**Kick-off: speed reduction gearbox between driver and plunger pump**

Our pump customers drive a high-pressure plunger pump from engines and electric motors that turn too fast for it. They need a gearbox that bolts straight to the pump and takes the driver through a flexible coupling. Plan for 3,000 a year.

**Duty**
- 55 kW continuous at 1480 rpm input, in air up to 40 °C.
- Pump speed 1000 rpm, within 1%. Either direction of rotation; the pump may turn opposite to the driver.
- Dust and water spray around the pump. No oil leaks.

**Pump side (fixed)**
- Flat face with a 100 mm spigot, less than 8 mm high, and six M8 threads equally spaced on a 142 mm circle, one straight above the shaft. There are no dowel holes.
- 40 mm crankshaft with a 12 mm key standing 3 mm proud. Its shoulder is 10.75 mm outside the face. The shaft ends just under 80 mm beyond the shoulder and is tapped M16.
- The crankshaft's bearings accept 10 kN across and 3 kN along the shaft, anywhere on its keyed length.
- The pump's front closes the space inside the spigot and has a seat for a shaft seal.

**Driver side (fixed)**
- Shaft line level with the pump's, 113 mm to one side. Customers put the driver on the left or the right, and one gearbox must suit both.
- The coupling needs a 40 mm shaft, 80 mm long, 43 mm over a 12 mm key, with an M16 thread in its end.

**Size and mass**
- No more than 330 mm wide, 235 mm high, and 260 mm from pump face to shaft end.
- No more than 20 kg without oil. There is no foundation under it; the pump carries it.

**Service**
- Oil must be filled and drained with the gearbox on the pump.
- A fitter must be able to open it and take the gears out on site with common hand tools.

Processes and suppliers are open.

**Design reasoning**

**What the pump and driver ask for**

55 kW at 1480 rpm is 55,000 / 155 rad/s = 355 Nm. The pump needs a reduction of 1.48, so it receives about 525 Nm. The shafts are level and 113 mm apart, and opposite rotation is allowed, so one pair of gears is enough.

**Where the wheel sits**

The first choice is whether the driven wheel gets its own bearings. Two 18 mm wide bearings either side of a 40 mm wheel take 76 mm, which would fit on the 80 mm of pump shaft. But the crankshaft already runs in its own bearings. Two more on the same stiff shaft would fight them over every small error of alignment. I key the wheel directly to the crankshaft and let the pump carry it.

The pinion needs bearings in the case. I could put both on the driver's side of the teeth and leave the pump side plain. My layout with a bearing on each side ends 232 mm from the pump face, so the 260 mm limit leaves 28 mm for spreading an overhung pair. Moving the nearer bearing up to the teeth, 39 mm from their middle, gains 12 mm more. Under the 8.3 kN tooth load worked out below, it would still carry 8.3 × (39 + 40) / 40 = 16 kN. The gears cannot move towards the pump, as the wheel already runs about 4 mm from the mounting screw heads. With the bearings astride the teeth, 91.7 mm apart, the more heavily loaded one sees about 5 kN. I take that layout.

**Teeth on a fixed offset**

With standard module 3 cutters, straight teeth would need 226 / 3 = 75.3 teeth in total, which cannot be had without shifting the profiles. Helical teeth close the gap: 29 and 43 teeth at 17.1° give exactly 113 mm. The ratio is 43 / 29 = 1.483, so the pump turns at 998 rpm. A pair of 30 and 44 also meets the speed, but its helix is only 10.8°, and over a 40 mm face the overlap is 0.8 of a pitch. At 17.1° it is 1.25, so the next tooth is in mesh along the helix before the last one leaves.

The pinion's pitch radius is 45.5 mm, so the tooth force is 355 / 0.0455 = 7.8 kN. The helix adds 7.8 × tan 17.1° = 2.4 kN of thrust, and the pressure angle 3.0 kN of separating force. The pump shaft sees 8.3 kN across and 2.4 kN along, inside its limits.

Both gears are 16MnCr5, forged, hobbed, carburised and honed on the flanks. I estimate the root stress at up to 390 MPa with load factors, where case-hardened teeth stand about 850. Honing matters: I estimate a contact safety of 1.44 with it and 1.06 if the flanks stay as quenched. Backlash is 0.32 mm round the pitch circle.

The pinion is one piece with its shaft. The coupling end is weakest where the key slot lies over the M16 thread. Counted as a 35 mm round with a 16 mm bore, it carries about 44 MPa of nominal torsion.

Deep-groove bearings, 6309 at the pump end and 6310 at the driver end, take the thrust without the setting that taper rollers need. Each stops the shaft in one direction, with 0.3 mm of end float to take up tolerances.

**Splitting the case**

A joint through both shaft lines would cut across the pilot and both bearing seats. I split the case square to the shafts instead, 87 mm from the pump face. That leaves a deep housing holding both gears and a shallow cover. The six mounting screws go in from inside, before the gears, so nothing has to reach round the outside. The price is that a gearbox delivered assembled must be opened to mount it.

The pinion's bearings pass the tooth force into the case 113 mm from the pump's axis, so the screws hold 7.8 × 113 = 881 Nm. An M8 of class 10.9 at 40 Nm pulls about 25 kN. Six of them at 71 mm radius with a friction of 0.15 hold 1,600 Nm when freshly tightened. But the copper rings press the casting at 25,000 / 90 = 280 MPa, and A356-T6 yields near 200. Before release the heads need a wider, harder seat that still seals, and I must work out whether 55% of the grip outlasts heat and gasket creep. The pilot centres the box and so sets the gear centres.

The rear bearing sits in the cover, so the cover must return to the same place each time. Two 5 mm dowels, 265 mm apart, do this. One enters a round hole and the other a slot, so an error in their spacing cannot bind. Ten M8 screws close the joint metal to metal. The 2 mm groove then sets the squeeze of the 2.62 mm O-ring cord at 24%.

Both castings are A356-T6, gravity cast in metal dies, which 3,000 a year justifies. Walls are 5 mm with 1.5° of draft. The housing floor must span about 29 mm between the screw seats and the pump face. Solid, it would shrink and leave voids, so it is cored out between 4 mm ribs.

**Hot oil in a closed box**

The wheel dips in 0.9 litre of SAE 90 oil and throws it over the bearings. A breather would let in spray, and it would be at the wrong end when the box is turned over for a driver on the other side. I leave it out. Two equal G 1/2 ports, top and bottom, swap duties when the box is turned.

The price is pressure as the oil heats. At full load in 40 °C air I estimate the oil at 118 °C, and the pressure at up to 0.4 bar. The input seal is therefore FKM, 50 x 68 x 8, rated 0.5 bar. It rests against a shoulder and a circlip stops it being pushed out. Closed at 0 °C, the box would gain 391 / 273 - 1 = 0.43 bar from its air alone, so a lowest filling temperature has to be set. The rim and plug O-rings are FKM too, at a higher price: they sit near 109 °C, and NBR stands only 100 °C for long. Mineral oil ages fast at 118 °C, so the SAE 90 has to be a synthetic one, not yet chosen.

**Putting it together, and apart**

1. Press the dowels into the housing and fit the plugs with their O-rings.
2. Lay the 0.25 mm paper gasket on the pump face and screw the housing to the pump, with a copper ring under each head. Three of these holes lie under oil. The screws, rings and an FKM seal for the pump's shaft are packed loose as a kit.
3. Press the bearings onto the pinion shaft, mesh the wheel with it and slide both in together, because the bearings overlap the wheel's rim.
4. Clamp the wheel with an 8 mm washer and an M16 bolt at 70 Nm. That is about 22 kN, against 2.4 kN of thrust.
5. Lay in the rim O-ring, fit the cover and its screws, then the seal, circlip and key. Fill with oil.

For service, four tapped lugs in the cover take jacking screws, and two M8 holes in the wheel take a puller. The pinion has to be drawn with the wheel.

**Check against the brief**

- Pump speed: met, 998 rpm, either direction.
- Pump and coupling interfaces, 113 mm offset: met as drawn, with a pilot 8 mm deep, the hub 10.75 mm from the pump face, and a 40 x 80 mm shaft, 43 mm over its key.
- Driver on either side: met by turning the box half a turn on its six holes.
- Size: met without the guard, 297.9 mm wide, 209.2 mm high and 232.25 mm long with the gasket. Whether the guard fits in the 12.9 mm left above and below is to be checked once it is drawn.
- Mass: met without the guard, 17.8 kg specified; I estimate the dry parts at 16.1 kg. The guard may add 2.2 kg at most.
- Load on the pump shaft: met at rated torque, 8.3 kN of 10 and 2.4 kN of 3.
- Fill and drain on the pump: met. There is no level plug, so the oil must be measured in, and a port opened only when cold. Loosened hot, it could spurt oil at up to 118 °C, so each plug has a 3 mm slot along its thread. Little more than one turn brings the O-ring out of its seat, and the slot lets the pressure out while about four turns of thread still hold. The upper plug is loosened first.
- Opening on site: provided for, to be tried with a fitter.
- Continuous 55 kW at 40 °C: to be tested in a heat run.
- Safe to touch: missed. The bare case gets to about 109 °C and would burn a hand, so it needs a perforated guard within the size limits, open at the plugs. It slows the cooling air, and the 118 °C and 0.4 bar were estimated without it, so the heat run must include it and show that the pressure stays below the seal's 0.5 bar. Its fixings and the size and number of its holes have to be worked out. So has the cover for the face beside the pump: the case comes within 2 mm of the pump face's plane there, so I need the pump's outline from the buyer.
- Sealing against leaks, dust and spray: to be tested.
- 3,000 a year: processes chosen to suit; not costed.

Other weak spots are mine to own. The 6309 lasts an estimated 6,600 hours at full load with the thrust towards the pump. That is 275 days without a stop. The brief sets no life, so I need the buyer's figure; a longer one takes a stronger bearing. Only friction stops the box turning on the pump, so the screws need their torque and thread lock. At the worst tolerances, backlash reaches about 0.37 mm and end float 0.69 mm, which is loose but cannot bind.

To the buyer: the model that follows does not yet have the guard or the harder seats for the mounting screws. I will not release the gearbox until it has both.

design.py (build123d, millimetres) builds the pieces and their assembly, and ends with product, the parts list, where each made piece names the folder of its shop programs. Its other words: bodies: what moves as one, the first standing still; joins: how the copies of a body hold; joints: a tree, each at 0 in the pose drawn; flexible: thin and springy; couples: gears, screws, belts and cables; order: each copy with the way it comes from, and how far; show: about six seconds of the product at work; stands: false if it is held, hung or bolted down; mounted: what a wall, door or bench holds; hosted: borne by the machine named in part_of; part_of: the larger machine; yearly: how many are made in a year; spec: the ratings, loads, sizes and flows of such a product; tolerances: datums, sizes and fits that matter, by piece.

FILE: design.py
"""Pump-mounted helical reduction gearbox: 55 kW, 1480 to 1000 rpm."""

import functools
import math

from build123d import *


# Case. Each half stands on its joint face, z = 0, with the wheel's axis at the origin and the pinion's at +x.
CENTRES = 113
EGG_STEP = 20  # the small end's radii are so much less than the large end's
LEAN = math.degrees(math.asin(EGG_STEP / CENTRES))  # of the straight sides
CASE_R, WALL, DRAFT, CASE_ROUND = 90, 5, 1.5, 10
RIM_R, RIM_T, RAMP_BLEND = 100, 9.5, 14
BOSS_R, BOSS_BLEND, BOSS_PITCH_R = 12.5, 8, 99
END_BOSSES = 30  # degrees to each side, at the small end
SIDE_PITCH_R, SIDE_BOSSES = 98, (24.5, 100.5)  # along the straight sides, from the large end
JACK_LUG_R, DOWEL_LUG_R, LUG_BLEND = 10, 7, 4
STOCK, LEAD = 1.2, 2  # on cast faces that are machined, and the lead-ins of seats
SINK = 0.03  # a dome stands so far inside its boss
POINT = 0.18  # length of a 140 degree drill point, in diameters


def round_wheel(angle, r=BOSS_PITCH_R):
    return Rot(0, 0, angle) * Pos(r, 0)


def round_pinion(angle, r=BOSS_PITCH_R):
    return Pos(CENTRES, 0) * round_wheel(angle, r - EGG_STEP)


PINION_AXIS = Pos(CENTRES, 0)
BOSSES = [round_pinion(-END_BOSSES), round_pinion(END_BOSSES)]
BOSSES += [round_wheel(90 - LEAN, SIDE_PITCH_R) * Pos(0, -s) for s in SIDE_BOSSES[::-1]]
BOSSES += [round_wheel(a) for a in (112.5, 157.5, -157.5, -112.5)]
BOSSES += [round_wheel(LEAN - 90, SIDE_PITCH_R) * Pos(0, s) for s in SIDE_BOSSES]
JACK_LUGS = [round_pinion(75), round_wheel(145), round_wheel(-145), round_pinion(-75)]
HOUSING_DOWELS, COVER_DOWELS = ([round_pinion(50 * side, RIM_R), round_wheel(-127 * side, RIM_R)] for side in (1, -1))

# Housing
PUMP_FACE, FRONT, PAD_TOP = 87, 81.5, 85.5
HOUSING_BOSS_L, HOUSING_NOSE = 49.5, 10
HOUSING_LUGS = [(JACK_LUGS[::3], JACK_LUG_R, 21, 3), (JACK_LUGS[1:3], JACK_LUG_R, 22, 7), (HOUSING_DOWELS, DOWEL_LUG_R, 20, 6)]  # places, radius, length, end radius
FLANGE_D, PAD_D, RELIEF_D = 171, 98, 88
PILOT_D, PILOT_DEPTH, OPENING_D = 100, 8, 89  # H7 pilot for the pump's spigot
MOUNT_PCD, CLEAR_D, MOUNT_SEAT_D = 142, 9, 15  # six M8 screws into the pump
MOUNT_HOLES = [round_wheel(30 + 60 * k, MOUNT_PCD / 2) for k in range(6)]
DECK, FLOOR, FLANGE_FLOOR, RIB = 56.5, 75, 81, 4  # ribbed floor inside
PORT_Z, PORT_FACE, PORT_SPOT_D = 30, 97, 33
PORT_PAD_W, PORT_PAD_END = 37, 49.5
PORT_D, PORT_PITCH, PORT_DEPTH = 20.955, 1.814, 15  # G 1/2, ISO 228
PORT_RECESS_D, PORT_RECESS_DEPTH, PORT_LEAD = 22.2, 3.2, 1.2  # for the plug's O-ring
PORTS = [Rot(-90 * side, 0, 0) * Pos(0, -PORT_Z * side, PORT_FACE) for side in (1, -1)]
LABEL_W, LABEL_FROM, LABEL_DEPTH = 51, 50, 1
LABEL_PAD_APEX, LABEL_PAD_H, LABEL_PAD_END = 96, 2.2, 70  # its flanks slope at 45 degrees from the apex
GROOVE_R, GROOVE_W, GROOVE_DEPTH = 89, 3.6, 2  # for the case O-ring
M8_DRILL, BOSS_THREAD, BOSS_DRILL_DEPTH = 6.8, 31, 36

# Cover
COVER_TOP, STEP_TOP, LOBE_TOP, SEAL_BOSS_TOP = 43, 48, 53, 61.5
COVER_BOSS_L, COVER_NOSE, COVER_LUG_L = 30, 2.5, 20
COVER_LUGS = [(JACK_LUGS, JACK_LUG_R, COVER_LUG_L, 2), (COVER_DOWELS, DOWEL_LUG_R, 10, 2)]
STEP_D, SEAL_BOSS_D = 117, 85
LOBE_CENTRE, LOBE_R, CHANNEL, STAR_R, LOBE_SLOPE = 100, 64, 7, 73, 20
COUNTERBORE_D, SCREW_SEAT = 16, 20.5
JACK_RELIEF_D, JACK_RELIEF = 14, 5.5  # cored under each jacking hole, so that a fixture's screw lies below the joint
COVER_SEAT, COVER_RING = 40, 14  # bearing shoulder, and the mouth of its seat

# Bought parts
FRONT_BEARING = (45, 100, 25)  # 6309: bore, outside, width
REAR_BEARING = (50, 110, 27)  # 6310
BALL = 0.16  # a ball's radius, as a share of outside less bore
HOUSING_SEAT, END_FLOAT = 78, 0.3
SEAL_OD, SEAL_W, SEAL_GRIP, LIP_GRIP = 68, 8, 0.1, 0.3
CLIP_T, CLIP_GROOVE_D, CLIP_GROOVE_W = 2.5, 71, 2.65  # DIN 472
CLIP_Z, CLIP_LEAD = SEAL_BOSS_TOP - 4.5 - CLIP_GROOVE_W, 0.8  # the groove's inner edge is chamfered, as the seal passes it
SEAL_FLOOR, SEAL_STOP_D = 46, 62  # the shoulder that the seal is pressed against
DOWEL_D, DOWEL_L, DOWEL_IN = 5, 12, 7
DOWEL_DRILL, DOWEL_PRESS_D, DOWEL_SLIP_D = 4.8, 4.98, 5.02  # least sizes of 5 P7 in the housing and 5 E7 in the cover
DOWEL_SLOT_L, DOWEL_DEPTH = 6, DOWEL_L - DOWEL_IN + 1  # the cover's hole far from the pinion is a slot, in line with both dowels
DOWEL_SLOT = Location(Plane(COVER_DOWELS[1].position, COVER_DOWELS[0].position - COVER_DOWELS[1].position, (0, 0, 1)))
CORD, PLUG_RING_D = 2.62, 17.13
SCREW_D, SCREW_L, WASHER_T, BOLT_D, BOLT_L = 8, 50, 1.6, 16, 40

# Shaft and wheel, with z measured from the pump face
MODULE, PRESSURE_ANGLE, PINION_TEETH, WHEEL_TEETH = 3, 20, 29, 43
HELIX = math.degrees(math.acos(MODULE * (PINION_TEETH + WHEEL_TEETH) / (2 * CENTRES)))
BACKLASH, FLANK_STOCK = 0.16, 0.03  # off the finished teeth of each gear, and what the hob leaves on a flank for honing after the quench
FLANKS = {"finish": "honed", "grade": "ISO 1328 class 7", "run_out": 0.03, "crowning": 0.015, "tip_relief": 0.02, "ra": 0.6}  # too fine to draw
MESH_Z, PINION_FACE, WHEEL_FACE = 62.5, 45, 40
SHAFT_D, SHAFT_L, SHAFT_END = 40, 80, 232  # input extension, h6
SHAFT_START = PUMP_FACE - HOUSING_SEAT
FRONT_SHOULDER = SHAFT_START + FRONT_BEARING[2]
REAR_SHOULDER = PUMP_FACE + COVER_SEAT - END_FLOAT - REAR_BEARING[2]
JOURNAL_FIT = 0.012  # k6
TRACK_D, TRACK_FROM = 49.9, REAR_SHOULDER + REAR_BEARING[2] + 1  # the seal's track: within 50 h11, and the bearing passes over it freely
FRONT_COLLAR_D, REAR_COLLAR_D, RELIEF_W, RELIEF_DEPTH = 56, 62, 4, 0.3
END_THREAD_L, END_DRILL_D, END_DRILL_L, END_CENTRE_D, CENTRE_D = 32, 14, 40, 20, 6
KEY_W, KEY_H, KEY_L, KEY_SLOT, KEYWAY = 12, 8, 70, 5, 3.3  # DIN 6885 A
KEY_Z, SLOT_W, KEY_CORNER = SHAFT_END - SHAFT_L / 2, KEY_W - 0.04, 0.5  # P9 slot
HUB_D, HUB_FROM, HUB_TO, BORE_D = 65, 10.5, 90.5, 40  # H7 bore for the pump's shaft
BORE_CHAMFER, PULLER_HOLES = 2, [round_wheel(90, 50), round_wheel(-90, 50)]
RETAINER_D, RETAINER_HOLE, RETAINER_T, RETAINER_CHAMFER = 62, 17.6, 8, 0.5

# Plug and gasket
PLUG_AF, PLUG_HEX_H, PLUG_COLLAR_D, PLUG_COLLAR_T, PLUG_CHAMFER = 24, 5.5, 28, 2, 1.2
PLUG_NECK_D, PLUG_L, PLUG_HOLLOW_D, PLUG_HOLLOW_L = 18, 14, 11, 9
PLUG_SLOT_W, PLUG_SLOT_FLOOR, PLUG_SLOT_END = 3, 8, 4  # lets the pressure out while the thread still holds; it stops short of the O-ring's neck
GASKET_T, NOTCH_D, NOTCH_ROUND = 0.25, 81, 5

UP = (Align.CENTER, Align.CENTER, Align.MIN)


def egg(r):
    """The case's outline, with radius r at the large end."""
    up, down, small = Vector(1, 0).rotate(Axis.Z, 90 - LEAN), Vector(1, 0).rotate(Axis.Z, LEAN - 90), r - EGG_STEP
    with BuildSketch(mode=Mode.PRIVATE) as outline:
        with BuildLine():
            large_end = ThreePointArc(up * r, (-r, 0), down * r)
            small_end = ThreePointArc(down * small + (CENTRES, 0), (CENTRES + small, 0), up * small + (CENTRES, 0))
            Line(large_end @ 1, small_end @ 0)
            Line(small_end @ 1, large_end @ 0)
        make_face()
    return outline.sketch


def section(points):
    """A half section in the XZ plane, through points (r, z) or (r, z, corner radius)."""
    with BuildSketch(mode=Mode.PRIVATE) as half:
        Polygon(*[p[:2] for p in points], align=None)
        for r, z, radius in [p for p in points if len(p) > 2]:
            fillet(half.vertices().sort_by_distance((r, z))[0], radius)
    return Plane.XZ * half.sketch


def turned(points):
    with BuildPart(mode=Mode.PRIVATE) as body:
        revolve(section(points), Axis.Z)
    return body.part


def drafted(outline, z, height, taper=DRAFT, edge=0):
    """An outline at z, raised with draft, its top edge rounded."""
    with BuildPart(mode=Mode.PRIVATE) as body:
        for face in (Pos(0, 0, z) * outline).faces():
            extrude(face, amount=height, taper=taper)
        if edge:
            fillet(body.edges().group_by(Axis.Z)[-1], edge)
    return body.part


def drawn_in(z):
    return z * math.tan(math.radians(DRAFT))


def ear(r):
    """Section of a boss or lug: round outside, square towards the wall."""
    with BuildSketch(mode=Mode.PRIVATE) as outline:
        Circle(r)
        Rectangle(20, 2 * r, align=(Align.MAX, Align.CENTER))
    return outline.sketch


def disc(r, at=Pos(0, 0)):
    with BuildSketch(mode=Mode.PRIVATE) as outline:
        with Locations(at):
            Circle(r)
    return outline.sketch


def pocket(face, z, floor, corner, edge):
    """A cored pocket from z to its floor, with draft, round corners and a round bottom edge."""
    with BuildPart(mode=Mode.PRIVATE) as core:
        with BuildSketch(Plane.XY.offset(z)) as outline:
            add(face)
            fillet(outline.vertices(), corner)
        extrude(amount=floor - z)
        draft(core.faces().filter_by(Plane.XY, reverse=True), Plane.XY.offset(z), DRAFT)
        fillet(core.edges().group_by(Axis.Z)[-1], edge)
    return core.part


def blind_hole(d, depth, drill_d, drill_depth):
    """A tapped or reamed hole along +z, with its drill's run-out and point."""
    return turned([(0, 0), (d / 2, 0), (d / 2, depth), (drill_d / 2, depth), (drill_d / 2, drill_depth), (0, drill_depth + POINT * drill_d)])


def seat(d, mouth, floor, lead=LEAD):
    """A bored seat with a 30 degree lead-in at its mouth."""
    inside = mouth + math.copysign(lead, floor - mouth)
    return turned([(0, mouth), (d / 2 + lead * math.tan(math.radians(30)), mouth), (d / 2, inside), (d / 2, floor), (0, floor)])


def case_half(height, boss_l, nose, lugs):
    """The solid that housing and cover start from: tub, rim, blended screw bosses and lugs."""
    neck = boss_l - nose
    with BuildPart(mode=Mode.PRIVATE) as half:
        add(drafted(egg(RIM_R), 0, RIM_T))
        extrude(half.faces().sort_by(Axis.Z)[-1], amount=RIM_R - CASE_R + 2, taper=45)
        fillet(half.edges().group_by(Axis.Z)[2], 3)
        add(drafted(egg(CASE_R), 0, height, edge=CASE_ROUND))
        fillet(half.edges(Select.NEW), RAMP_BLEND)
        with Locations(BOSSES):
            add(drafted(ear(BOSS_R), 0, neck))
        fillet(half.edges(Select.NEW).filter_by_position(Axis.Z, 0.1, neck - 0.1), BOSS_BLEND)
        with BuildSketch(mode=Mode.PRIVATE) as noses:  # the bosses' domed ends run straight into the wall
            add(egg(CASE_R - drawn_in(neck) - SINK))
            with Locations(BOSSES):
                add(ear(BOSS_R - drawn_in(neck) - SINK))
            fillet(noses.vertices(), BOSS_BLEND + SINK)
        add(drafted(noses.sketch, neck - 1, nose + 1, taper=0, edge=nose + 0.1))
        for places, r, length, edge in lugs:
            with Locations(places):
                add(drafted(ear(r), 0, length, edge=edge))
            fillet(half.edges(Select.NEW).filter_by_position(Axis.Z, 0.1, height), LUG_BLEND)
    return half.part


def port_pads():
    """The two pads, level with the rim, and their blends into the wall."""
    with BuildPart(mode=Mode.PRIVATE) as pad:
        with BuildSketch(Plane.XZ.offset(-CASE_R + WALL)) as outline:
            with Locations((0, RIM_T / 2)):
                Trapezoid(PORT_PAD_W, PORT_PAD_END - RIM_T / 2, 90 - DRAFT, align=(Align.CENTER, Align.MIN))
            fillet(outline.vertices().group_by(Axis.Y)[-1], 8)
        extrude(amount=-20)
        add(drafted(disc(RIM_R - 0.1), 0, FRONT), mode=Mode.INTERSECT)
        fillet(pad.faces().filter_by(GeomType.CONE)[0].edges().sort_by(Axis.Z)[1:], 2)
        add(Rot(0, 0, 180) * pad.part)
        add(drafted(disc(CASE_R - 0.2), 0, DECK))
        fillet(pad.edges(Select.NEW).filter_by_position(Axis.Z, RIM_T, DECK), 2)
    return pad.part


def label_pad():
    face_r = CASE_R - EGG_STEP + LABEL_PAD_H
    with BuildPart(mode=Mode.PRIVATE) as recess:
        with BuildSketch(Plane.YZ) as outline:
            with Locations((0, LABEL_FROM)):
                Trapezoid(LABEL_W, FRONT - LABEL_FROM, 90 + DRAFT, align=(Align.CENTER, Align.MIN))
            fillet(outline.vertices(), 2)
        extrude(amount=face_r)
        add(drafted(disc(face_r - LABEL_DEPTH), 0, FRONT), mode=Mode.SUBTRACT)
    with BuildPart(mode=Mode.PRIVATE) as pad:
        with BuildSketch(mode=Mode.PRIVATE) as outline:
            Polygon((LABEL_PAD_APEX, 0), (LABEL_PAD_APEX - 45, 45), (LABEL_PAD_APEX - 45, -45), align=None)
            Circle(face_r, mode=Mode.INTERSECT)
            fillet(outline.vertices().group_by(Axis.X)[-1], 6)
        add(drafted(outline.sketch, 0, LABEL_PAD_END, edge=1))
        add(recess.part, mode=Mode.SUBTRACT)
        ramp_r, top, end = RIM_R - EGG_STEP + RIM_T - drawn_in(RIM_T) - SINK, RIM_T + 1, RIM_T + RAMP_BLEND + WALL  # the rim's ramp has the radius ramp_r - z
        corner = ramp_r - face_r + drawn_in(ramp_r - face_r)
        blend = section([(face_r - WALL, top), (ramp_r - top, top), (ramp_r - corner, corner, RAMP_BLEND), (face_r - drawn_in(end) - SINK, end), (face_r - WALL, end)])
        revolve(Rot(0, 0, -END_BOSSES) * blend, Axis.Z, 2 * END_BOSSES)  # the pad blends into the ramp, from boss to boss
    return pad.part


@functools.cache
def housing_outside():
    with BuildPart(mode=Mode.PRIVATE) as outside:
        add(case_half(FRONT, HOUSING_BOSS_L, HOUSING_NOSE, HOUSING_LUGS))
        flange = drafted(disc(FLANGE_D / 2 + drawn_in(PUMP_FACE - FLOOR)), FLOOR, PUMP_FACE - FLOOR)
        add(flange + drafted(disc(PAD_D / 2, PINION_AXIS), FLOOR, PAD_TOP - FLOOR, edge=2))
        fillet(outside.edges(Select.NEW), 1.5)
        add([port_pads(), PINION_AXIS * label_pad()])
        with Locations(PINION_AXIS * Pos(0, 0, PAD_TOP + WALL) * Rot(180, 0, 0)):  # the flange is notched over the pad
            add(drafted(disc(RELIEF_D / 2), 0, WALL, edge=1.5), mode=Mode.SUBTRACT)
        with Locations(Pos(0, 0, PUMP_FACE) * Rot(180, 0, 0)):
            add(drafted(disc(PILOT_D / 2 - STOCK), 0, PILOT_DEPTH - STOCK, edge=1), mode=Mode.SUBTRACT)
            add(drafted(disc(OPENING_D / 2 - STOCK), 0, PUMP_FACE - DECK), mode=Mode.SUBTRACT)
    return outside.part


@functools.cache
def housing_room():
    """The oil room, with its ribbed floor and the cored bearing seat"""
    seat_r = FRONT_BEARING[1] / 2
    with BuildSketch(mode=Mode.PRIVATE) as floor:
        add(egg(CASE_R - WALL - drawn_in(DECK)))
        Circle(OPENING_D / 2 + RIB, mode=Mode.SUBTRACT)
        with PolarLocations(CASE_R / 2, 12):
            Rectangle(CASE_R, RIB, mode=Mode.SUBTRACT)
        with Locations(MOUNT_HOLES):
            SlotCenterPoint((7, 0), (14, 0), 2 * CLEAR_D, mode=Mode.SUBTRACT)
        with Locations(PINION_AXIS):
            Circle(seat_r + WALL, mode=Mode.SUBTRACT)
            with PolarLocations(seat_r + 10, 5, -90, 180, endpoint=True):
                Rectangle(20, RIB, mode=Mode.SUBTRACT)
    under_flange = floor.sketch & (disc(FLANGE_D / 2 - WALL) - disc(PILOT_D / 2 + WALL))
    with BuildPart(mode=Mode.PRIVATE) as room:
        add(drafted(egg(CASE_R - WALL), 0, DECK))
        add([pocket(face, DECK, FLOOR, 2.5, 1.5) for face in floor.faces()])
        add([pocket(face, DECK, FLANGE_FLOOR, 3, 1.5) for face in under_flange.faces() if face.area > 250])
        add(drafted(disc(seat_r - STOCK, PINION_AXIS), DECK, HOUSING_SEAT - STOCK - DECK, edge=1))
        add(drafted(disc(seat_r - WALL, PINION_AXIS), DECK, FLANGE_FLOOR - DECK, edge=1))
    return room.part


def make_housing():
    with BuildPart() as housing:
        add(housing_outside())
        add(housing_room(), mode=Mode.SUBTRACT)
        add(seat(PILOT_D, PUMP_FACE, PUMP_FACE - PILOT_DEPTH), mode=Mode.SUBTRACT)
        Cylinder(OPENING_D / 2, PUMP_FACE, align=UP, mode=Mode.SUBTRACT)
        add(PINION_AXIS * seat(FRONT_BEARING[1], DECK, HOUSING_SEAT), mode=Mode.SUBTRACT)
        with BuildSketch():
            add(egg(GROOVE_R + GROOVE_W / 2))
            add(egg(GROOVE_R - GROOVE_W / 2), mode=Mode.SUBTRACT)
        extrude(amount=GROOVE_DEPTH, mode=Mode.SUBTRACT)
        with Locations(MOUNT_HOLES):
            Cylinder(CLEAR_D / 2, PUMP_FACE, align=UP, mode=Mode.SUBTRACT)
            Cylinder(MOUNT_SEAT_D / 2, DECK + STOCK, align=UP, mode=Mode.SUBTRACT)
        with Locations(BOSSES):
            add(blind_hole(SCREW_D, BOSS_THREAD, M8_DRILL, BOSS_DRILL_DEPTH), mode=Mode.SUBTRACT)
        with Locations(HOUSING_DOWELS):
            add(blind_hole(DOWEL_PRESS_D, DOWEL_IN + 1, DOWEL_DRILL, DOWEL_IN + 2), mode=Mode.SUBTRACT)
        with Locations(PORTS):
            Cylinder(PORT_SPOT_D / 2, WALL, align=UP, mode=Mode.SUBTRACT)
            add(seat(PORT_RECESS_D, 0, -PORT_RECESS_DEPTH, PORT_LEAD), mode=Mode.SUBTRACT)
            Cylinder(PORT_D / 2, 2 * PORT_DEPTH, mode=Mode.SUBTRACT)
    return housing.part


def relief(inset, clear_r):
    """Outlines of the cover's three lobes and of the star between them, clear of the pinion by clear_r."""
    with BuildSketch(mode=Mode.PRIVATE) as lobes:
        with PolarLocations(LOBE_CENTRE, 3, 60):
            Circle(LOBE_R - inset)
        add(egg(CASE_R - CASE_ROUND - 3 - inset), mode=Mode.INTERSECT)
        add(disc(STEP_D / 2 + 4 + inset, PINION_AXIS), mode=Mode.SUBTRACT)
        fillet(lobes.vertices(), 10 - inset)
    with BuildSketch(mode=Mode.PRIVATE) as star:
        Circle(STAR_R - inset)
        with PolarLocations(LOBE_CENTRE, 3, 60):
            Circle(LOBE_R + CHANNEL + inset, mode=Mode.SUBTRACT)
        add(disc(clear_r, PINION_AXIS), mode=Mode.SUBTRACT)
        fillet(star.vertices(), 14 - inset)
    return lobes.sketch + star.sketch


@functools.cache
def cover_outside():
    with BuildPart(mode=Mode.PRIVATE) as outside:
        add(case_half(COVER_TOP, COVER_BOSS_L, COVER_NOSE, COVER_LUGS))
        add(drafted(relief(0, BORE_D / 2), COVER_TOP, LOBE_TOP - COVER_TOP, LOBE_SLOPE, edge=6))
        fillet(outside.edges(Select.LAST).group_by(Axis.Z)[0], 2.5)
        add(PINION_AXIS * turned([(0, COVER_TOP - 2), (STEP_D / 2 + 2, COVER_TOP - 2), (STEP_D / 2 - 2, STEP_TOP, 3), (SEAL_BOSS_D / 2, STEP_TOP, 3),
                                  (SEAL_BOSS_D / 2 - 0.7, SEAL_BOSS_TOP, 3), (0, SEAL_BOSS_TOP)]))
        fillet(outside.edges(Select.NEW), 2)
        with Locations(PINION_AXIS * Pos(0, 0, SEAL_BOSS_TOP) * Rot(180, 0, 0)):
            add(drafted(disc(SEAL_OD / 2 - STOCK), 0, SEAL_BOSS_TOP - SEAL_FLOOR - STOCK, edge=1), mode=Mode.SUBTRACT)
    return outside.part

@functools.cache
def cover_room():
    """The oil room, with hollow lobes and the cored seats"""
    seat_r, roof = REAR_BEARING[1] / 2, COVER_TOP - WALL
    with BuildSketch(mode=Mode.PRIVATE) as beside_bearing:
        add(egg(CASE_R - WALL))
        with Locations(PINION_AXIS):
            Circle(seat_r + WALL, mode=Mode.SUBTRACT)
            with Locations((-25, 0)):
                Rectangle(2 * CASE_R, 2 * CASE_R, align=(Align.MIN, Align.CENTER), mode=Mode.SUBTRACT)
    with BuildPart(mode=Mode.PRIVATE) as room:
        add(drafted(egg(CASE_R - WALL), 0, COVER_RING, edge=3))
        add(pocket(beside_bearing.face(), 0, roof, 6, 4))
        add(drafted(relief(3.5, seat_r + 11), roof, LOBE_TOP - COVER_TOP, LOBE_SLOPE, edge=2))
        add(drafted(disc(seat_r - STOCK, PINION_AXIS), COVER_RING, COVER_SEAT - STOCK - COVER_RING, edge=1))
        add(drafted(disc(seat_r - WALL, PINION_AXIS), COVER_RING, COVER_TOP - COVER_RING, edge=1))
        add(drafted(disc(SEAL_STOP_D / 2 - STOCK, PINION_AXIS), COVER_TOP, SEAL_FLOOR + STOCK - COVER_TOP))
        with Locations(JACK_LUGS):
            add(drafted(disc(JACK_RELIEF_D / 2), 0, JACK_RELIEF, 2 * DRAFT, edge=1.5))
    return room.part

def make_cover():
    with BuildPart() as cover:
        add(cover_outside())
        add(cover_room(), mode=Mode.SUBTRACT)
        with Locations(PINION_AXIS):
            add([seat(REAR_BEARING[1], COVER_RING, COVER_SEAT), seat(SEAL_OD, SEAL_BOSS_TOP, SEAL_FLOOR), seat(SEAL_OD, CLIP_Z, SEAL_FLOOR, CLIP_LEAD)], mode=Mode.SUBTRACT)
            Cylinder(SEAL_STOP_D / 2, SEAL_BOSS_TOP, align=UP, mode=Mode.SUBTRACT)
            with Locations((0, 0, CLIP_Z)):
                Cylinder(CLIP_GROOVE_D / 2, CLIP_GROOVE_W, align=UP, mode=Mode.SUBTRACT)
        with Locations([boss * Pos(0, 0, COVER_BOSS_L) for boss in BOSSES]):
            CounterBoreHole(CLEAR_D / 2, COUNTERBORE_D / 2, COVER_BOSS_L - SCREW_SEAT, COVER_BOSS_L)
        with Locations(JACK_LUGS):  # M8 for jacking screws
            Cylinder(SCREW_D / 2, COVER_BOSS_L, align=UP, mode=Mode.SUBTRACT)
        add(COVER_DOWELS[0] * blind_hole(DOWEL_SLIP_D, DOWEL_DEPTH, DOWEL_DRILL, DOWEL_DEPTH + 1), mode=Mode.SUBTRACT)
        with BuildSketch(DOWEL_SLOT):
            SlotOverall(DOWEL_SLOT_L, DOWEL_SLIP_D)
        extrude(amount=DOWEL_DEPTH, mode=Mode.SUBTRACT)
    return cover.part


def pitch_r(teeth):
    return CENTRES * teeth / (PINION_TEETH + WHEEL_TEETH)


def tooth_gaps(teeth, face, helix):
    """The involute gaps of a helical gear, with a tooth on +x in the middle of its face."""
    r, length = pitch_r(teeth), face + 2
    base = r * math.cos(math.atan(math.tan(math.radians(PRESSURE_ANGLE)) / math.cos(math.radians(helix))))
    root, twist = r - 1.25 * MODULE, math.degrees(length * math.tan(math.radians(helix)) / r)
    involute = lambda at: math.tan(math.acos(base / at)) - math.acos(base / at)
    half_gap = lambda at: math.degrees(math.pi / teeth / 2 + BACKLASH / r / 2 + involute(at) - involute(r))
    flank = [Vector(at, 0).rotate(Axis.Z, half_gap(at)) for at in [root + MODULE * k for k in (0.45, 0.6, 0.9, 1.25, 1.8, 2.4)]]
    with BuildSketch(mode=Mode.PRIVATE) as gap:
        with BuildLine():
            left, right = Spline(flank), Spline([(p.X, -p.Y) for p in flank])
            ThreePointArc(left @ 0, (root, 0), right @ 0)
            ThreePointArc(left @ 1, (r + 2 * MODULE, 0), right @ 1)
        make_face()
    cutter = Solid.extrude_linear_with_rotation(gap.face(), (0, 0, 0), (0, 0, length), twist)
    return [Pos(0, 0, MESH_Z - length / 2) * Rot(0, 0, (k + 0.5) * 360 / teeth - twist / 2) * cutter for k in range(teeth)]


def pinion_outline(stock=0.0):
    """The shaft's turned outline, with stock on the faces that are ground and a relief at each of their shoulders."""
    front, rear, track, end = (d / 2 + stock for d in (FRONT_BEARING[0] + JOURNAL_FIT, REAR_BEARING[0] + JOURNAL_FIT, TRACK_D, SHAFT_D))
    tip, z0, z1, step = pitch_r(PINION_TEETH) + MODULE, MESH_Z - PINION_FACE / 2, MESH_Z + PINION_FACE / 2, SHAFT_END - SHAFT_L
    undercut = lambda d, r, z, way: [(r, z + way * (RELIEF_W + 4 * stock)), (d / 2 - RELIEF_DEPTH, z + way * (RELIEF_W - 4 * RELIEF_DEPTH)), (d / 2 - RELIEF_DEPTH, z, 1.2)][::-way]
    return [(front - 1 - stock, SHAFT_START), (front, SHAFT_START + 1 + stock), *undercut(FRONT_BEARING[0], front, FRONT_SHOULDER, -1),
            (FRONT_COLLAR_D / 2, FRONT_SHOULDER), (FRONT_COLLAR_D / 2, z0, 3), (tip - 2, z0), (tip, z0 + 2), (tip, z1 - 2), (tip - 2, z1),
            (REAR_COLLAR_D / 2, z1, 5), (REAR_COLLAR_D / 2, REAR_SHOULDER), *undercut(REAR_BEARING[0], rear, REAR_SHOULDER, 1),
            (rear, TRACK_FROM - 0.5), (track, TRACK_FROM), (track, step - 4 - 2 * stock), (track - stock - 1.8, step),
            *undercut(SHAFT_D, end, step, 1), (end, SHAFT_END - 1 - stock), (end - 1 - stock, SHAFT_END)]


def make_pinion_shaft():
    with BuildPart() as shaft:
        revolve(section([(0, SHAFT_START), *pinion_outline(), (0, SHAFT_END)]), Axis.Z)
        add(tooth_gaps(PINION_TEETH, PINION_FACE, -HELIX), mode=Mode.SUBTRACT)
        with BuildSketch(Plane.YZ.offset(SHAFT_D / 2 - KEY_SLOT)):
            with Locations((0, KEY_Z)):
                SlotOverall(KEY_L, SLOT_W, rotation=90)
        extrude(amount=KEY_H, mode=Mode.SUBTRACT)
        fillet(shaft.edges(Select.LAST).group_by(Axis.X)[0], KEY_CORNER)
        with Locations((0, 0, SHAFT_START)):
            Cone(CENTRE_D / 2, 0, CENTRE_D / 2 / math.tan(math.radians(30)), align=UP, mode=Mode.SUBTRACT)
        with Locations(Pos(0, 0, SHAFT_END) * Rot(180, 0, 0)):  # tapped centre hole for the coupling's bolt
            add(blind_hole(BOLT_D, END_THREAD_L, END_DRILL_D, END_DRILL_L), mode=Mode.SUBTRACT)
            Cone(END_CENTRE_D / 2, 0, END_CENTRE_D / 2 / math.tan(math.radians(30)), align=UP, mode=Mode.SUBTRACT)
    return shaft.part


def wheel_outline():
    hub, tip, z0, z1 = HUB_D / 2, pitch_r(WHEEL_TEETH) + MODULE, MESH_Z - WHEEL_FACE / 2, MESH_Z + WHEEL_FACE / 2
    return [(hub - 1, HUB_FROM), (hub, HUB_FROM + 1), (hub, z0, 10), (tip - 1, z0), (tip, z0 + 1),
            (tip, z1 - 1), (tip - 1, z1), (hub, z1, 5), (hub, HUB_TO - 1), (hub - 1, HUB_TO)]


def make_gear_wheel():
    bore = BORE_D / 2
    with BuildPart() as wheel:
        revolve(section([(bore, HUB_FROM + BORE_CHAMFER), (bore + BORE_CHAMFER, HUB_FROM), *wheel_outline(),
                         (bore + BORE_CHAMFER, HUB_TO), (bore, HUB_TO - BORE_CHAMFER)]), Axis.Z)
        add(tooth_gaps(WHEEL_TEETH, WHEEL_FACE, HELIX), mode=Mode.SUBTRACT)
        with BuildSketch():
            RectangleRounded(bore + KEYWAY, KEY_W, KEY_CORNER, align=(Align.MIN, Align.CENTER))
        extrude(amount=HUB_TO, mode=Mode.SUBTRACT)
        with Locations(PULLER_HOLES):  # M8 for a puller
            Cylinder(SCREW_D / 2, HUB_TO, align=UP, mode=Mode.SUBTRACT)
    return wheel.part


def make_retaining_washer():
    with BuildPart() as washer:
        Cylinder(RETAINER_D / 2, RETAINER_T, align=UP)
        Hole(RETAINER_HOLE / 2)
        chamfer(washer.edges().filter_by(GeomType.CIRCLE), RETAINER_CHAMFER)
    return washer.part


def make_oil_plug():
    thread, neck, collar, top = PORT_D / 2, PLUG_NECK_D / 2, PLUG_COLLAR_D / 2, PLUG_COLLAR_T + PLUG_HEX_H
    with BuildPart() as plug:
        revolve(section([(0, -PLUG_L), (neck, -PLUG_L), (thread, -PLUG_L + thread - neck), (thread, -PORT_RECESS_DEPTH), (neck, -PORT_RECESS_DEPTH), (neck, 0),
                         (collar, 0), (collar, top - PLUG_CHAMFER), (PLUG_AF / 2, top), (0, top)]), Axis.Z)
        with BuildSketch(Plane.XY.offset(PLUG_COLLAR_T)):
            Circle(PLUG_COLLAR_D)
            RegularPolygon(PLUG_AF / 2, 6, major_radius=False, rotation=30, mode=Mode.SUBTRACT)
        extrude(amount=PLUG_HEX_H, mode=Mode.SUBTRACT)
        add(turned([(0, -PLUG_L), (PLUG_HOLLOW_D / 2, -PLUG_L), (PLUG_HOLLOW_D / 2, PLUG_HOLLOW_L - PLUG_L),
                    (0, PLUG_HOLLOW_L - PLUG_L + POINT * PLUG_HOLLOW_D)]), mode=Mode.SUBTRACT)
        with BuildSketch(Plane.YZ.offset(PLUG_SLOT_FLOOR)):
            with Locations((0, -PLUG_L)):
                SlotOverall(2 * (PLUG_L - PLUG_SLOT_END), PLUG_SLOT_W, rotation=90)
        extrude(amount=thread, mode=Mode.SUBTRACT)
    return plug.part


def make_gasket():
    with BuildPart() as gasket:
        with BuildSketch() as outline:
            Circle(FLANGE_D / 2)
            add(disc(NOTCH_D / 2, PINION_AXIS), mode=Mode.SUBTRACT)
            fillet(outline.vertices().filter_by_position(Axis.X, 0, CENTRES), NOTCH_ROUND)
            Circle(PILOT_D / 2, mode=Mode.SUBTRACT)
            with Locations(MOUNT_HOLES):
                Circle(CLEAR_D / 2, mode=Mode.SUBTRACT)
        extrude(amount=GASKET_T)
    return gasket.part


def make_inner_ring(bore, outside, width):
    r0, land, pitch = bore / 2, 0.35 * bore + 0.15 * outside, (bore + outside) / 4
    with BuildPart() as ring:
        add(turned([(r0, 0, 2), (land, 0), (land, width), (r0, width, 2)]))
        with Locations((0, 0, width / 2)):
            Torus(pitch, BALL * (outside - bore) + 0.02, mode=Mode.SUBTRACT)  # raceway
    return ring.part


def make_outer_ring(bore, outside, width):
    """With its row of balls as one band"""
    r1, land, pitch = outside / 2, 0.15 * bore + 0.35 * outside, (bore + outside) / 4
    with BuildPart() as ring:
        add(turned([(land, 0), (r1, 0, 2), (r1, width, 2), (land, width)]))
        with Locations((0, 0, width / 2)):
            Torus(pitch, BALL * (outside - bore))
    return ring.part


def make_shaft_seal():
    """Air side on z = 0; steel shell, dust lip, oil lip and garter spring as one piece of rubber"""
    r, rim = REAR_BEARING[0] / 2 - LIP_GRIP, SEAL_OD / 2 + SEAL_GRIP
    shell = [(rim - 0.6, 0), (rim, 0.8), (rim, SEAL_W - 0.8), (rim - 0.6, SEAL_W), (rim - 2.4, SEAL_W), (rim - 2.4, 2.2)]
    lips = [(2.4, 2.2), (2.2, 4), (3.2, 5.2), (2.8, 7.6), (1.8, 7.6), (0, 5.8), (1.6, 1.6), (0, 0.8), (0, 0.3), (1.8, 0)]
    return turned(shell + [(r + a, z) for a, z in lips])


def make_circlip():
    r, band, lug, gap = CLIP_GROOVE_D / 2, 6.1, 7.8, 9.6
    with BuildPart() as clip:
        with BuildSketch():
            Circle(r)
            with Locations((0.2 * band, 0)):
                Circle(r - 0.8 * band, mode=Mode.SUBTRACT)
            with Locations((r - lug / 2, 0)):
                RectangleRounded(lug, gap + 12, 1.5)
            Circle(r, mode=Mode.INTERSECT)
            Rectangle(r, gap, align=(Align.MIN, Align.CENTER), mode=Mode.SUBTRACT)
            with Locations([(r - lug + 3, side * (gap / 2 + 3)) for side in (-1, 1)]):
                Circle(1.5, mode=Mode.SUBTRACT)
        extrude(amount=CLIP_T)
    return clip.part


def make_key():
    with BuildPart() as key:
        with BuildSketch():
            SlotOverall(KEY_L, KEY_W)
        extrude(amount=KEY_H)
        chamfer(key.edges().group_by(Axis.Z)[0] + key.edges().group_by(Axis.Z)[-1], 0.6)
    return key.part


def make_dowel():
    with BuildPart() as dowel:
        Cylinder(DOWEL_D / 2, DOWEL_L, align=UP)
        chamfer(dowel.edges().filter_by(GeomType.CIRCLE), 0.5)
    return dowel.part


def make_case_o_ring():
    path = egg(GROOVE_R).wire()
    with BuildPart() as ring:
        with BuildSketch(Plane(path @ 0, z_dir=path % 0)):
            Circle(CORD / 2)
        sweep(path=path)
    return ring.part


def make_plug_o_ring():
    with BuildPart() as ring:
        Torus((PLUG_RING_D + CORD) / 2, CORD / 2)
    return ring.part


def make_cover_screw():
    r = SCREW_D / 2
    with BuildPart() as screw:
        add(turned([(0, -SCREW_L), (r - 0.6, -SCREW_L), (r, 0.6 - SCREW_L), (r, 0), (6.5, 0), (6.5, 7.2), (5.8, 8), (0, 8)]))
        with BuildSketch(Plane.XY.offset(8)):
            RegularPolygon(3, 6, major_radius=False)
        extrude(amount=-4.4, mode=Mode.SUBTRACT)
    return screw.part


def make_screw_washer():
    return turned([(4.2, 0), (7.5, 0), (7.5, WASHER_T), (4.2, WASHER_T)])


def make_wheel_bolt():
    r = BOLT_D / 2
    with BuildPart() as bolt:
        with BuildSketch():
            RegularPolygon(12, 6, major_radius=False)
        extrude(amount=10)
        add(turned([(0, 0), (12, 0), (14, 1.6), (14, 8.4), (12, 10), (0, 10)]), mode=Mode.INTERSECT)
        add(turned([(0, -BOLT_L), (r - 0.6, -BOLT_L), (r, 0.6 - BOLT_L), (r, 0), (0, 0)]))
    return bolt.part


# The pump lies at -y. The box stands as it is delivered, its six mounting holes empty: the mounting kit is packed loose
AXIS_HEIGHT = BOSSES[3].position.Y + BOSS_R
OUTPUT = Pos(0, 0, AXIS_HEIGHT) * Rot(-90, 0, 0)
INPUT = OUTPUT * PINION_AXIS
IN_CONTACT = Rot(0, 0, math.degrees(0.8 * (BACKLASH - 2 * FLANK_STOCK) / pitch_r(WHEEL_TEETH)))  # turns the wheel towards the driving flanks
HOUSING = Pos(0, PUMP_FACE, AXIS_HEIGHT) * Rot(90, 0, 0)
COVER = OUTPUT * Pos(0, 0, PUMP_FACE)

if __name__ == "__main__":
    plug, plug_ring, dowel, screw, washer = make_oil_plug(), make_plug_o_ring(), make_dowel(), make_cover_screw(), make_screw_washer()
    assembly = Compound(children=[
        HOUSING * make_housing(),  # Housing-1
        COVER * make_cover(),  # Cover-1
        OUTPUT * Pos(0, 0, -GASKET_T) * make_gasket(),  # Gasket-1
        INPUT * make_pinion_shaft(),  # Pinion shaft-1
        INPUT * Pos(SHAFT_D / 2 - KEY_SLOT, 0, KEY_Z) * Rot(0, 90, 0) * make_key(),  # Key-1
        INPUT * Pos(0, 0, SHAFT_START) * make_inner_ring(*FRONT_BEARING),  # Front bearing inner ring-1
        INPUT * Pos(0, 0, SHAFT_START) * make_outer_ring(*FRONT_BEARING),  # Front bearing outer ring-1
        INPUT * Pos(0, 0, REAR_SHOULDER) * make_inner_ring(*REAR_BEARING),  # Rear bearing inner ring-1
        INPUT * Pos(0, 0, REAR_SHOULDER) * make_outer_ring(*REAR_BEARING),  # Rear bearing outer ring-1
        OUTPUT * IN_CONTACT * make_gear_wheel(),  # Gear wheel-1
        OUTPUT * Pos(0, 0, HUB_TO) * make_retaining_washer(),  # Retaining washer-1
        OUTPUT * Pos(0, 0, HUB_TO + RETAINER_T) * make_wheel_bolt(),  # Wheel bolt, thread lock-1
        COVER * Pos(CENTRES, 0, SEAL_FLOOR + SEAL_W) * Rot(180, 0, 0) * make_shaft_seal(),  # Shaft seal-1
        COVER * Pos(CENTRES, 0, CLIP_Z) * make_circlip(),  # Circlip-1
        HOUSING * Pos(0, 0, GROOVE_DEPTH - CORD / 2) * make_case_o_ring(),  # Case O-ring-1
        *[HOUSING * at * Pos(0, 0, DOWEL_IN - DOWEL_L) * dowel for at in HOUSING_DOWELS],  # Dowel
        *[HOUSING * at * plug for at in PORTS],  # Oil plug
        *[HOUSING * at * Pos(0, 0, -PORT_RECESS_DEPTH / 2) * plug_ring for at in PORTS],  # Plug O-ring
        *[COVER * at * Pos(0, 0, SCREW_SEAT) * washer for at in BOSSES],  # Screw washer
        *[COVER * at * Pos(0, 0, SCREW_SEAT + WASHER_T) * screw for at in BOSSES],  # Cover screw
    ])


def copies(name, count):
    return [f"{name}-{k + 1}" for k in range(count)]


def point(at, z):
    return list((at * Pos(0, 0, z)).position)


def thread(male, d, pitch, at, z0, z1):
    return {"male": male, "d": d, "pitch": pitch, "from": point(at, z0), "to": point(at, z1)}


def bearing(name, grams):
    return {"bought": name, "material": "bearing steel 100Cr6", "finish": "bright steel", "grams": grams}


FRONT_RINGS = ["Front bearing inner ring-1", "Front bearing outer ring-1"]
REAR_RINGS = ["Rear bearing inner ring-1", "Rear bearing outer ring-1"]
PUMP_SIDE, DRIVE_SIDE = [0, -1, 0], [0, 1, 0]
PILOT, FRONT_SEAT = [-PILOT_D / 2, 0, PUMP_FACE - PILOT_DEPTH / 2], [CENTRES + FRONT_BEARING[1] / 2, 0, HOUSING_SEAT - 10]
JOURNALS = [[(FRONT_BEARING[0] + JOURNAL_FIT) / 2, 0, SHAFT_START + 10], [(REAR_BEARING[0] + JOURNAL_FIT) / 2, 0, REAR_SHOULDER + 15]]
JOINT_FACE, WHEEL_BORE = [WALL - RIM_R, 0, 0], [-BORE_D / 2, 0, MESH_Z]
SLOT_FLANK, SLOT_END = point(DOWEL_SLOT * Pos(0, DOWEL_SLIP_D / 2), 3), point(DOWEL_SLOT * Pos(DOWEL_SLOT_L / 2, 0), 3)
MOUNTING_KIT = {  # fitted on the pump, before the gears go in
    "ISO4762 M8x50, class 10.9, 40 Nm, thread lock": len(MOUNT_HOLES),
    "flat sealing ring DIN 7603 8 x 14 x 1, copper, one under each screw's head": len(MOUNT_HOLES),
    "rotary shaft seal, FKM, to suit the pump's shaft and cover": 1,
}

product = {
    "name": "Helical reduction gearbox for a plunger pump",
    "yearly": 3000,
    "part_of": "plunger pump",
    "stands": False,
    "mounted": ["Housing-1", "Gasket-1"],

    "pieces": {
        "Housing": {"folder": "housing", "material": "aluminium A356", "finish": "aluminium",  # both castings in temper T6
                    "threads": [thread(False, PORT_D, PORT_PITCH, at, -PORT_RECESS_DEPTH, -PORT_DEPTH) for at in PORTS]},
        "Cover": {"folder": "cover", "material": "aluminium A356", "finish": "aluminium"},
        "Pinion shaft": {"folder": "pinion_shaft", "material": "case-hardening steel 16MnCr5", "finish": "bright steel"},
        "Gear wheel": {"folder": "gear_wheel", "material": "case-hardening steel 16MnCr5", "finish": "bright steel"},
        "Retaining washer": {"folder": "retaining_washer", "material": "steel C45", "finish": "blackened steel"},
        "Oil plug": {"folder": "oil_plug", "material": "brass C360", "finish": "brass",
                     "threads": [thread(True, PORT_D, PORT_PITCH, Pos(0, 0), -PORT_RECESS_DEPTH, -PLUG_L)]},
        "Gasket": {"folder": "gasket", "material": "card", "finish": "#7d9a86 paper"},  # oil-proof gasket paper
        "Front bearing inner ring": bearing("deep-groove ball bearing 6309, 45 x 100 x 25", 260),
        "Front bearing outer ring": bearing("deep-groove ball bearing 6309, 45 x 100 x 25", 570),
        "Rear bearing inner ring": bearing("deep-groove ball bearing 6310, 50 x 110 x 27", 340),
        "Rear bearing outer ring": bearing("deep-groove ball bearing 6310, 50 x 110 x 27", 730),
        "Shaft seal": {"bought": "rotary shaft seal 50 x 68 x 8, type AS, FKM, rated 0.5 bar at 1500 rpm", "material": "rubber FKM", "finish": "black rubber", "grams": 35},  # for hot oil in an unvented case
        "Circlip": {"bought": "bore circlip DIN 472 68 x 2.5, groove 71 x 2.65", "material": "spring steel", "finish": "blackened spring steel", "grams": 18, "flexible": True},
        "Key": {"bought": "parallel key DIN6885 A 12 x 8 x 70, steel C45", "material": "steel C45", "finish": "bright steel", "grams": 51},
        "Dowel": {"bought": "hardened dowel pin 5 m6 x 12, steel, ISO 8734", "material": "hardened steel, 60 HRC", "finish": "ground steel", "grams": 1.8},
        "Case O-ring": {"bought": "O-ring 221.93 x 2.62, FKM 75", "material": "rubber FKM", "finish": "black rubber", "grams": 7},
        "Plug O-ring": {"bought": "ORING 17.13x2.62", "material": "rubber FKM"},
        "Cover screw": {"bought": "ISO4762 M8x50"},  # class 10.9, 40 Nm
        "Screw washer": {"bought": "small washer ISO7092 M8, 8.4 x 15 x 1.6, 300 HV", "material": "zinc steel", "finish": "zinc steel", "grams": 1.5},
        "Wheel bolt, thread lock": {"bought": "ISO4017 M16x40", "hosted": True},  # 70 Nm, into the pump's shaft; it clamps washer and wheel to that shaft's shoulder
    },
    "bodies": {
        "case": ["Housing-1"],
        "input": ["Pinion shaft-1", "Key-1", FRONT_RINGS[0], REAR_RINGS[0]],
        "output": ["Gear wheel-1", "Retaining washer-1", "Wheel bolt, thread lock-1"],
    },
    "joins": [
        [FRONT_RINGS[0], "Pinion shaft-1", "press"], [REAR_RINGS[0], "Pinion shaft-1", "press"], ["Key-1", "Pinion shaft-1", "press"],
        ["Shaft seal-1", "Cover-1", "press"], *[[name, "Housing-1", "press"] for name in copies("Dowel", 2)],
    ],
    "joints": [
        {"name": "input", "type": "hinge", "on": "case", "moves": "input", "at": [CENTRES, MESH_Z, AXIS_HEIGHT], "axis": DRIVE_SIDE},
        {"name": "output", "type": "hinge", "on": "case", "moves": "output", "at": [0, MESH_Z, AXIS_HEIGHT], "axis": DRIVE_SIDE, "hosted": True},
    ],
    "couples": [{"follows": "output", "drive": "input", "ratio": -PINION_TEETH / WHEEL_TEETH, "between": ["Gear wheel-1", "Pinion shaft-1"]}],

    "order": [
        {"put": ["Housing-1"]},
        {"put": copies("Dowel", 2), "from": DRIVE_SIDE, "travel": 20},
        {"group": "filler", "steps": [{"put": ["Oil plug-1"]}, {"put": ["Plug O-ring-1"], "from": [0, 0, -1], "travel": 20}]},
        {"put": ["@filler"], "from": [0, 0, 1], "travel": 30},
        {"group": "drain", "steps": [{"put": ["Oil plug-2"]}, {"put": ["Plug O-ring-2"], "from": [0, 0, 1], "travel": 20}]},
        {"put": ["@drain"], "from": [0, 0, -1], "travel": 30},
        {"put": ["Gasket-1"], "from": PUMP_SIDE, "travel": 20},  # on site the mounting kit then screws the housing to the pump, from inside
        {"group": "gears", "steps": [
            {"put": ["Pinion shaft-1"]},
            {"put": FRONT_RINGS, "from": PUMP_SIDE, "travel": 40},
            {"put": REAR_RINGS, "from": DRIVE_SIDE, "travel": 140},
            {"put": ["Gear wheel-1"], "from": [-1, 0, 0], "travel": 40},
        ]},
        {"put": ["@gears"], "from": DRIVE_SIDE, "travel": 100},
        {"put": ["Retaining washer-1"], "from": DRIVE_SIDE, "travel": 50},
        {"put": ["Wheel bolt, thread lock-1"], "from": DRIVE_SIDE, "travel": 60},
        {"put": ["Case O-ring-1"], "from": DRIVE_SIDE, "travel": 160},
        {"put": ["Cover-1"], "from": DRIVE_SIDE, "travel": 160},
        {"put": copies("Screw washer", 10), "from": DRIVE_SIDE, "travel": 50},
        {"put": copies("Cover screw", 10), "from": DRIVE_SIDE, "travel": 90},
        {"put": ["Shaft seal-1"], "from": DRIVE_SIDE, "travel": 110},
        {"put": ["Circlip-1"], "from": DRIVE_SIDE, "travel": 100},
        {"put": ["Key-1"], "from": [1, 0, 0], "travel": 20},
    ],
    "show": [{"move": {"input": 1080}, "seconds": 6, "steady": True}],
    "spec": {
        "size": [298.3, 232.25, 209.5], "grams": 17800, "rpm": 1480, "packed_loose": MOUNTING_KIT,
        "mates": [["Housing-1", f"PCD {MOUNT_PCD}"], ["Gasket-1", f"PCD {MOUNT_PCD}"], ["Pinion shaft-1", f"M{BOLT_D}"]],
        "loads": [{"joint": "input", "newton_metres": 355}, {"joint": "output", "newton_metres": 525}],
        # A standing bath of 0.9 litre, filled at the top and drained at the bottom; the pump closes its open side
        "flows": [{"of": "gear oil", "bar": 0, "in": point(HOUSING * PORTS[0], -PORT_DEPTH), "out": point(HOUSING * PORTS[1], -PORT_DEPTH)}],
    },
    "tolerances": {
        "Housing": {"general": "ISO 2768-mK", "datums": [JOINT_FACE, PILOT, FRONT_SEAT], "features": [
            {"at": PILOT, "size": "H7"}, {"at": FRONT_SEAT, "size": "H7", "position": 0.05, "ra": 1.6},
            {"at": [-MOUNT_PCD / 2, 0, PUMP_FACE], "place": 0.05}, {"at": [CENTRES + FRONT_BEARING[1] / 2 - 3, 0, HOUSING_SEAT], "place": 0.05},
            *[{"at": point(at, 3), "size": "H7", "position": 0.05} for at in HOUSING_DOWELS],
            *[{"at": point(at * Pos(PORT_RECESS_D / 2, 0), -2), "size": "H9", "ra": 1.6} for at in PORTS]]},
        "Cover": {"general": "ISO 2768-mK", "datums": [JOINT_FACE, point(COVER_DOWELS[0], 3), SLOT_FLANK], "features": [
            {"at": [CENTRES + REAR_BEARING[1] / 2, 0, COVER_SEAT - 10], "size": "H7", "position": 0.05, "ra": 1.6},
            {"at": [CENTRES + SEAL_OD / 2, 0, CLIP_Z - 4], "size": "H8", "position": 0.1},
            {"at": [CENTRES + REAR_BEARING[1] / 2 - 3, 0, COVER_SEAT], "place": 0.05},
            *[{"at": [CENTRES + r, 0, z], "place": 0.1} for r, z in ((SEAL_STOP_D / 2 + 1, SEAL_FLOOR), (SEAL_OD / 2 + 1, CLIP_Z + CLIP_GROOVE_W))],
            {"at": point(COVER_DOWELS[0], 3), "size": "H7"}, {"at": SLOT_END, "size": "H8"}]},
        "Pinion shaft": {"general": "ISO 2768-mK", "datums": [*JOURNALS, [FRONT_COLLAR_D / 2 - 2, 0, FRONT_SHOULDER]], "flanks": FLANKS, "features": [
            {"at": [REAR_COLLAR_D / 2 - 2, 0, REAR_SHOULDER], "place": 0.05},
            *[{"at": at, "size": [-0.01, 0.006], "ra": 0.4} for at in JOURNALS], {"at": [-SHAFT_D / 2, 0, KEY_Z], "size": "h6", "ra": 0.8},
            {"at": [TRACK_D / 2, 0, PUMP_FACE + SEAL_FLOOR], "size": "h8", "ra": 0.4},
            {"at": [SHAFT_D / 2 - 3, 0, KEY_Z + KEY_L / 2], "size": [-0.021, 0.022]},  # the key slot's width, 12 P9
            *[{"at": [SHAFT_D / 2 - 3, side * SLOT_W / 2, KEY_Z], "place": 0.02} for side in (1, -1)]]},
        "Gear wheel": {"general": "ISO 2768-mK", "datums": [[-HUB_D / 2 + 5, 0, HUB_FROM], WHEEL_BORE], "flanks": FLANKS, "features": [
            {"at": WHEEL_BORE, "size": "H7", "ra": 0.8},
            *[{"at": [BORE_D / 2 + 1, side * KEY_W / 2, MESH_Z], "place": 0.015} for side in (1, -1)]]},  # the keyway's flanks; its width is gauged to 12 JS9 after the quench
        "Oil plug": {"general": "ISO 2768-mK", "features": [{"at": [PLUG_NECK_D / 2, 0, -2], "size": "h9", "ra": 1.6}]},
    },
}
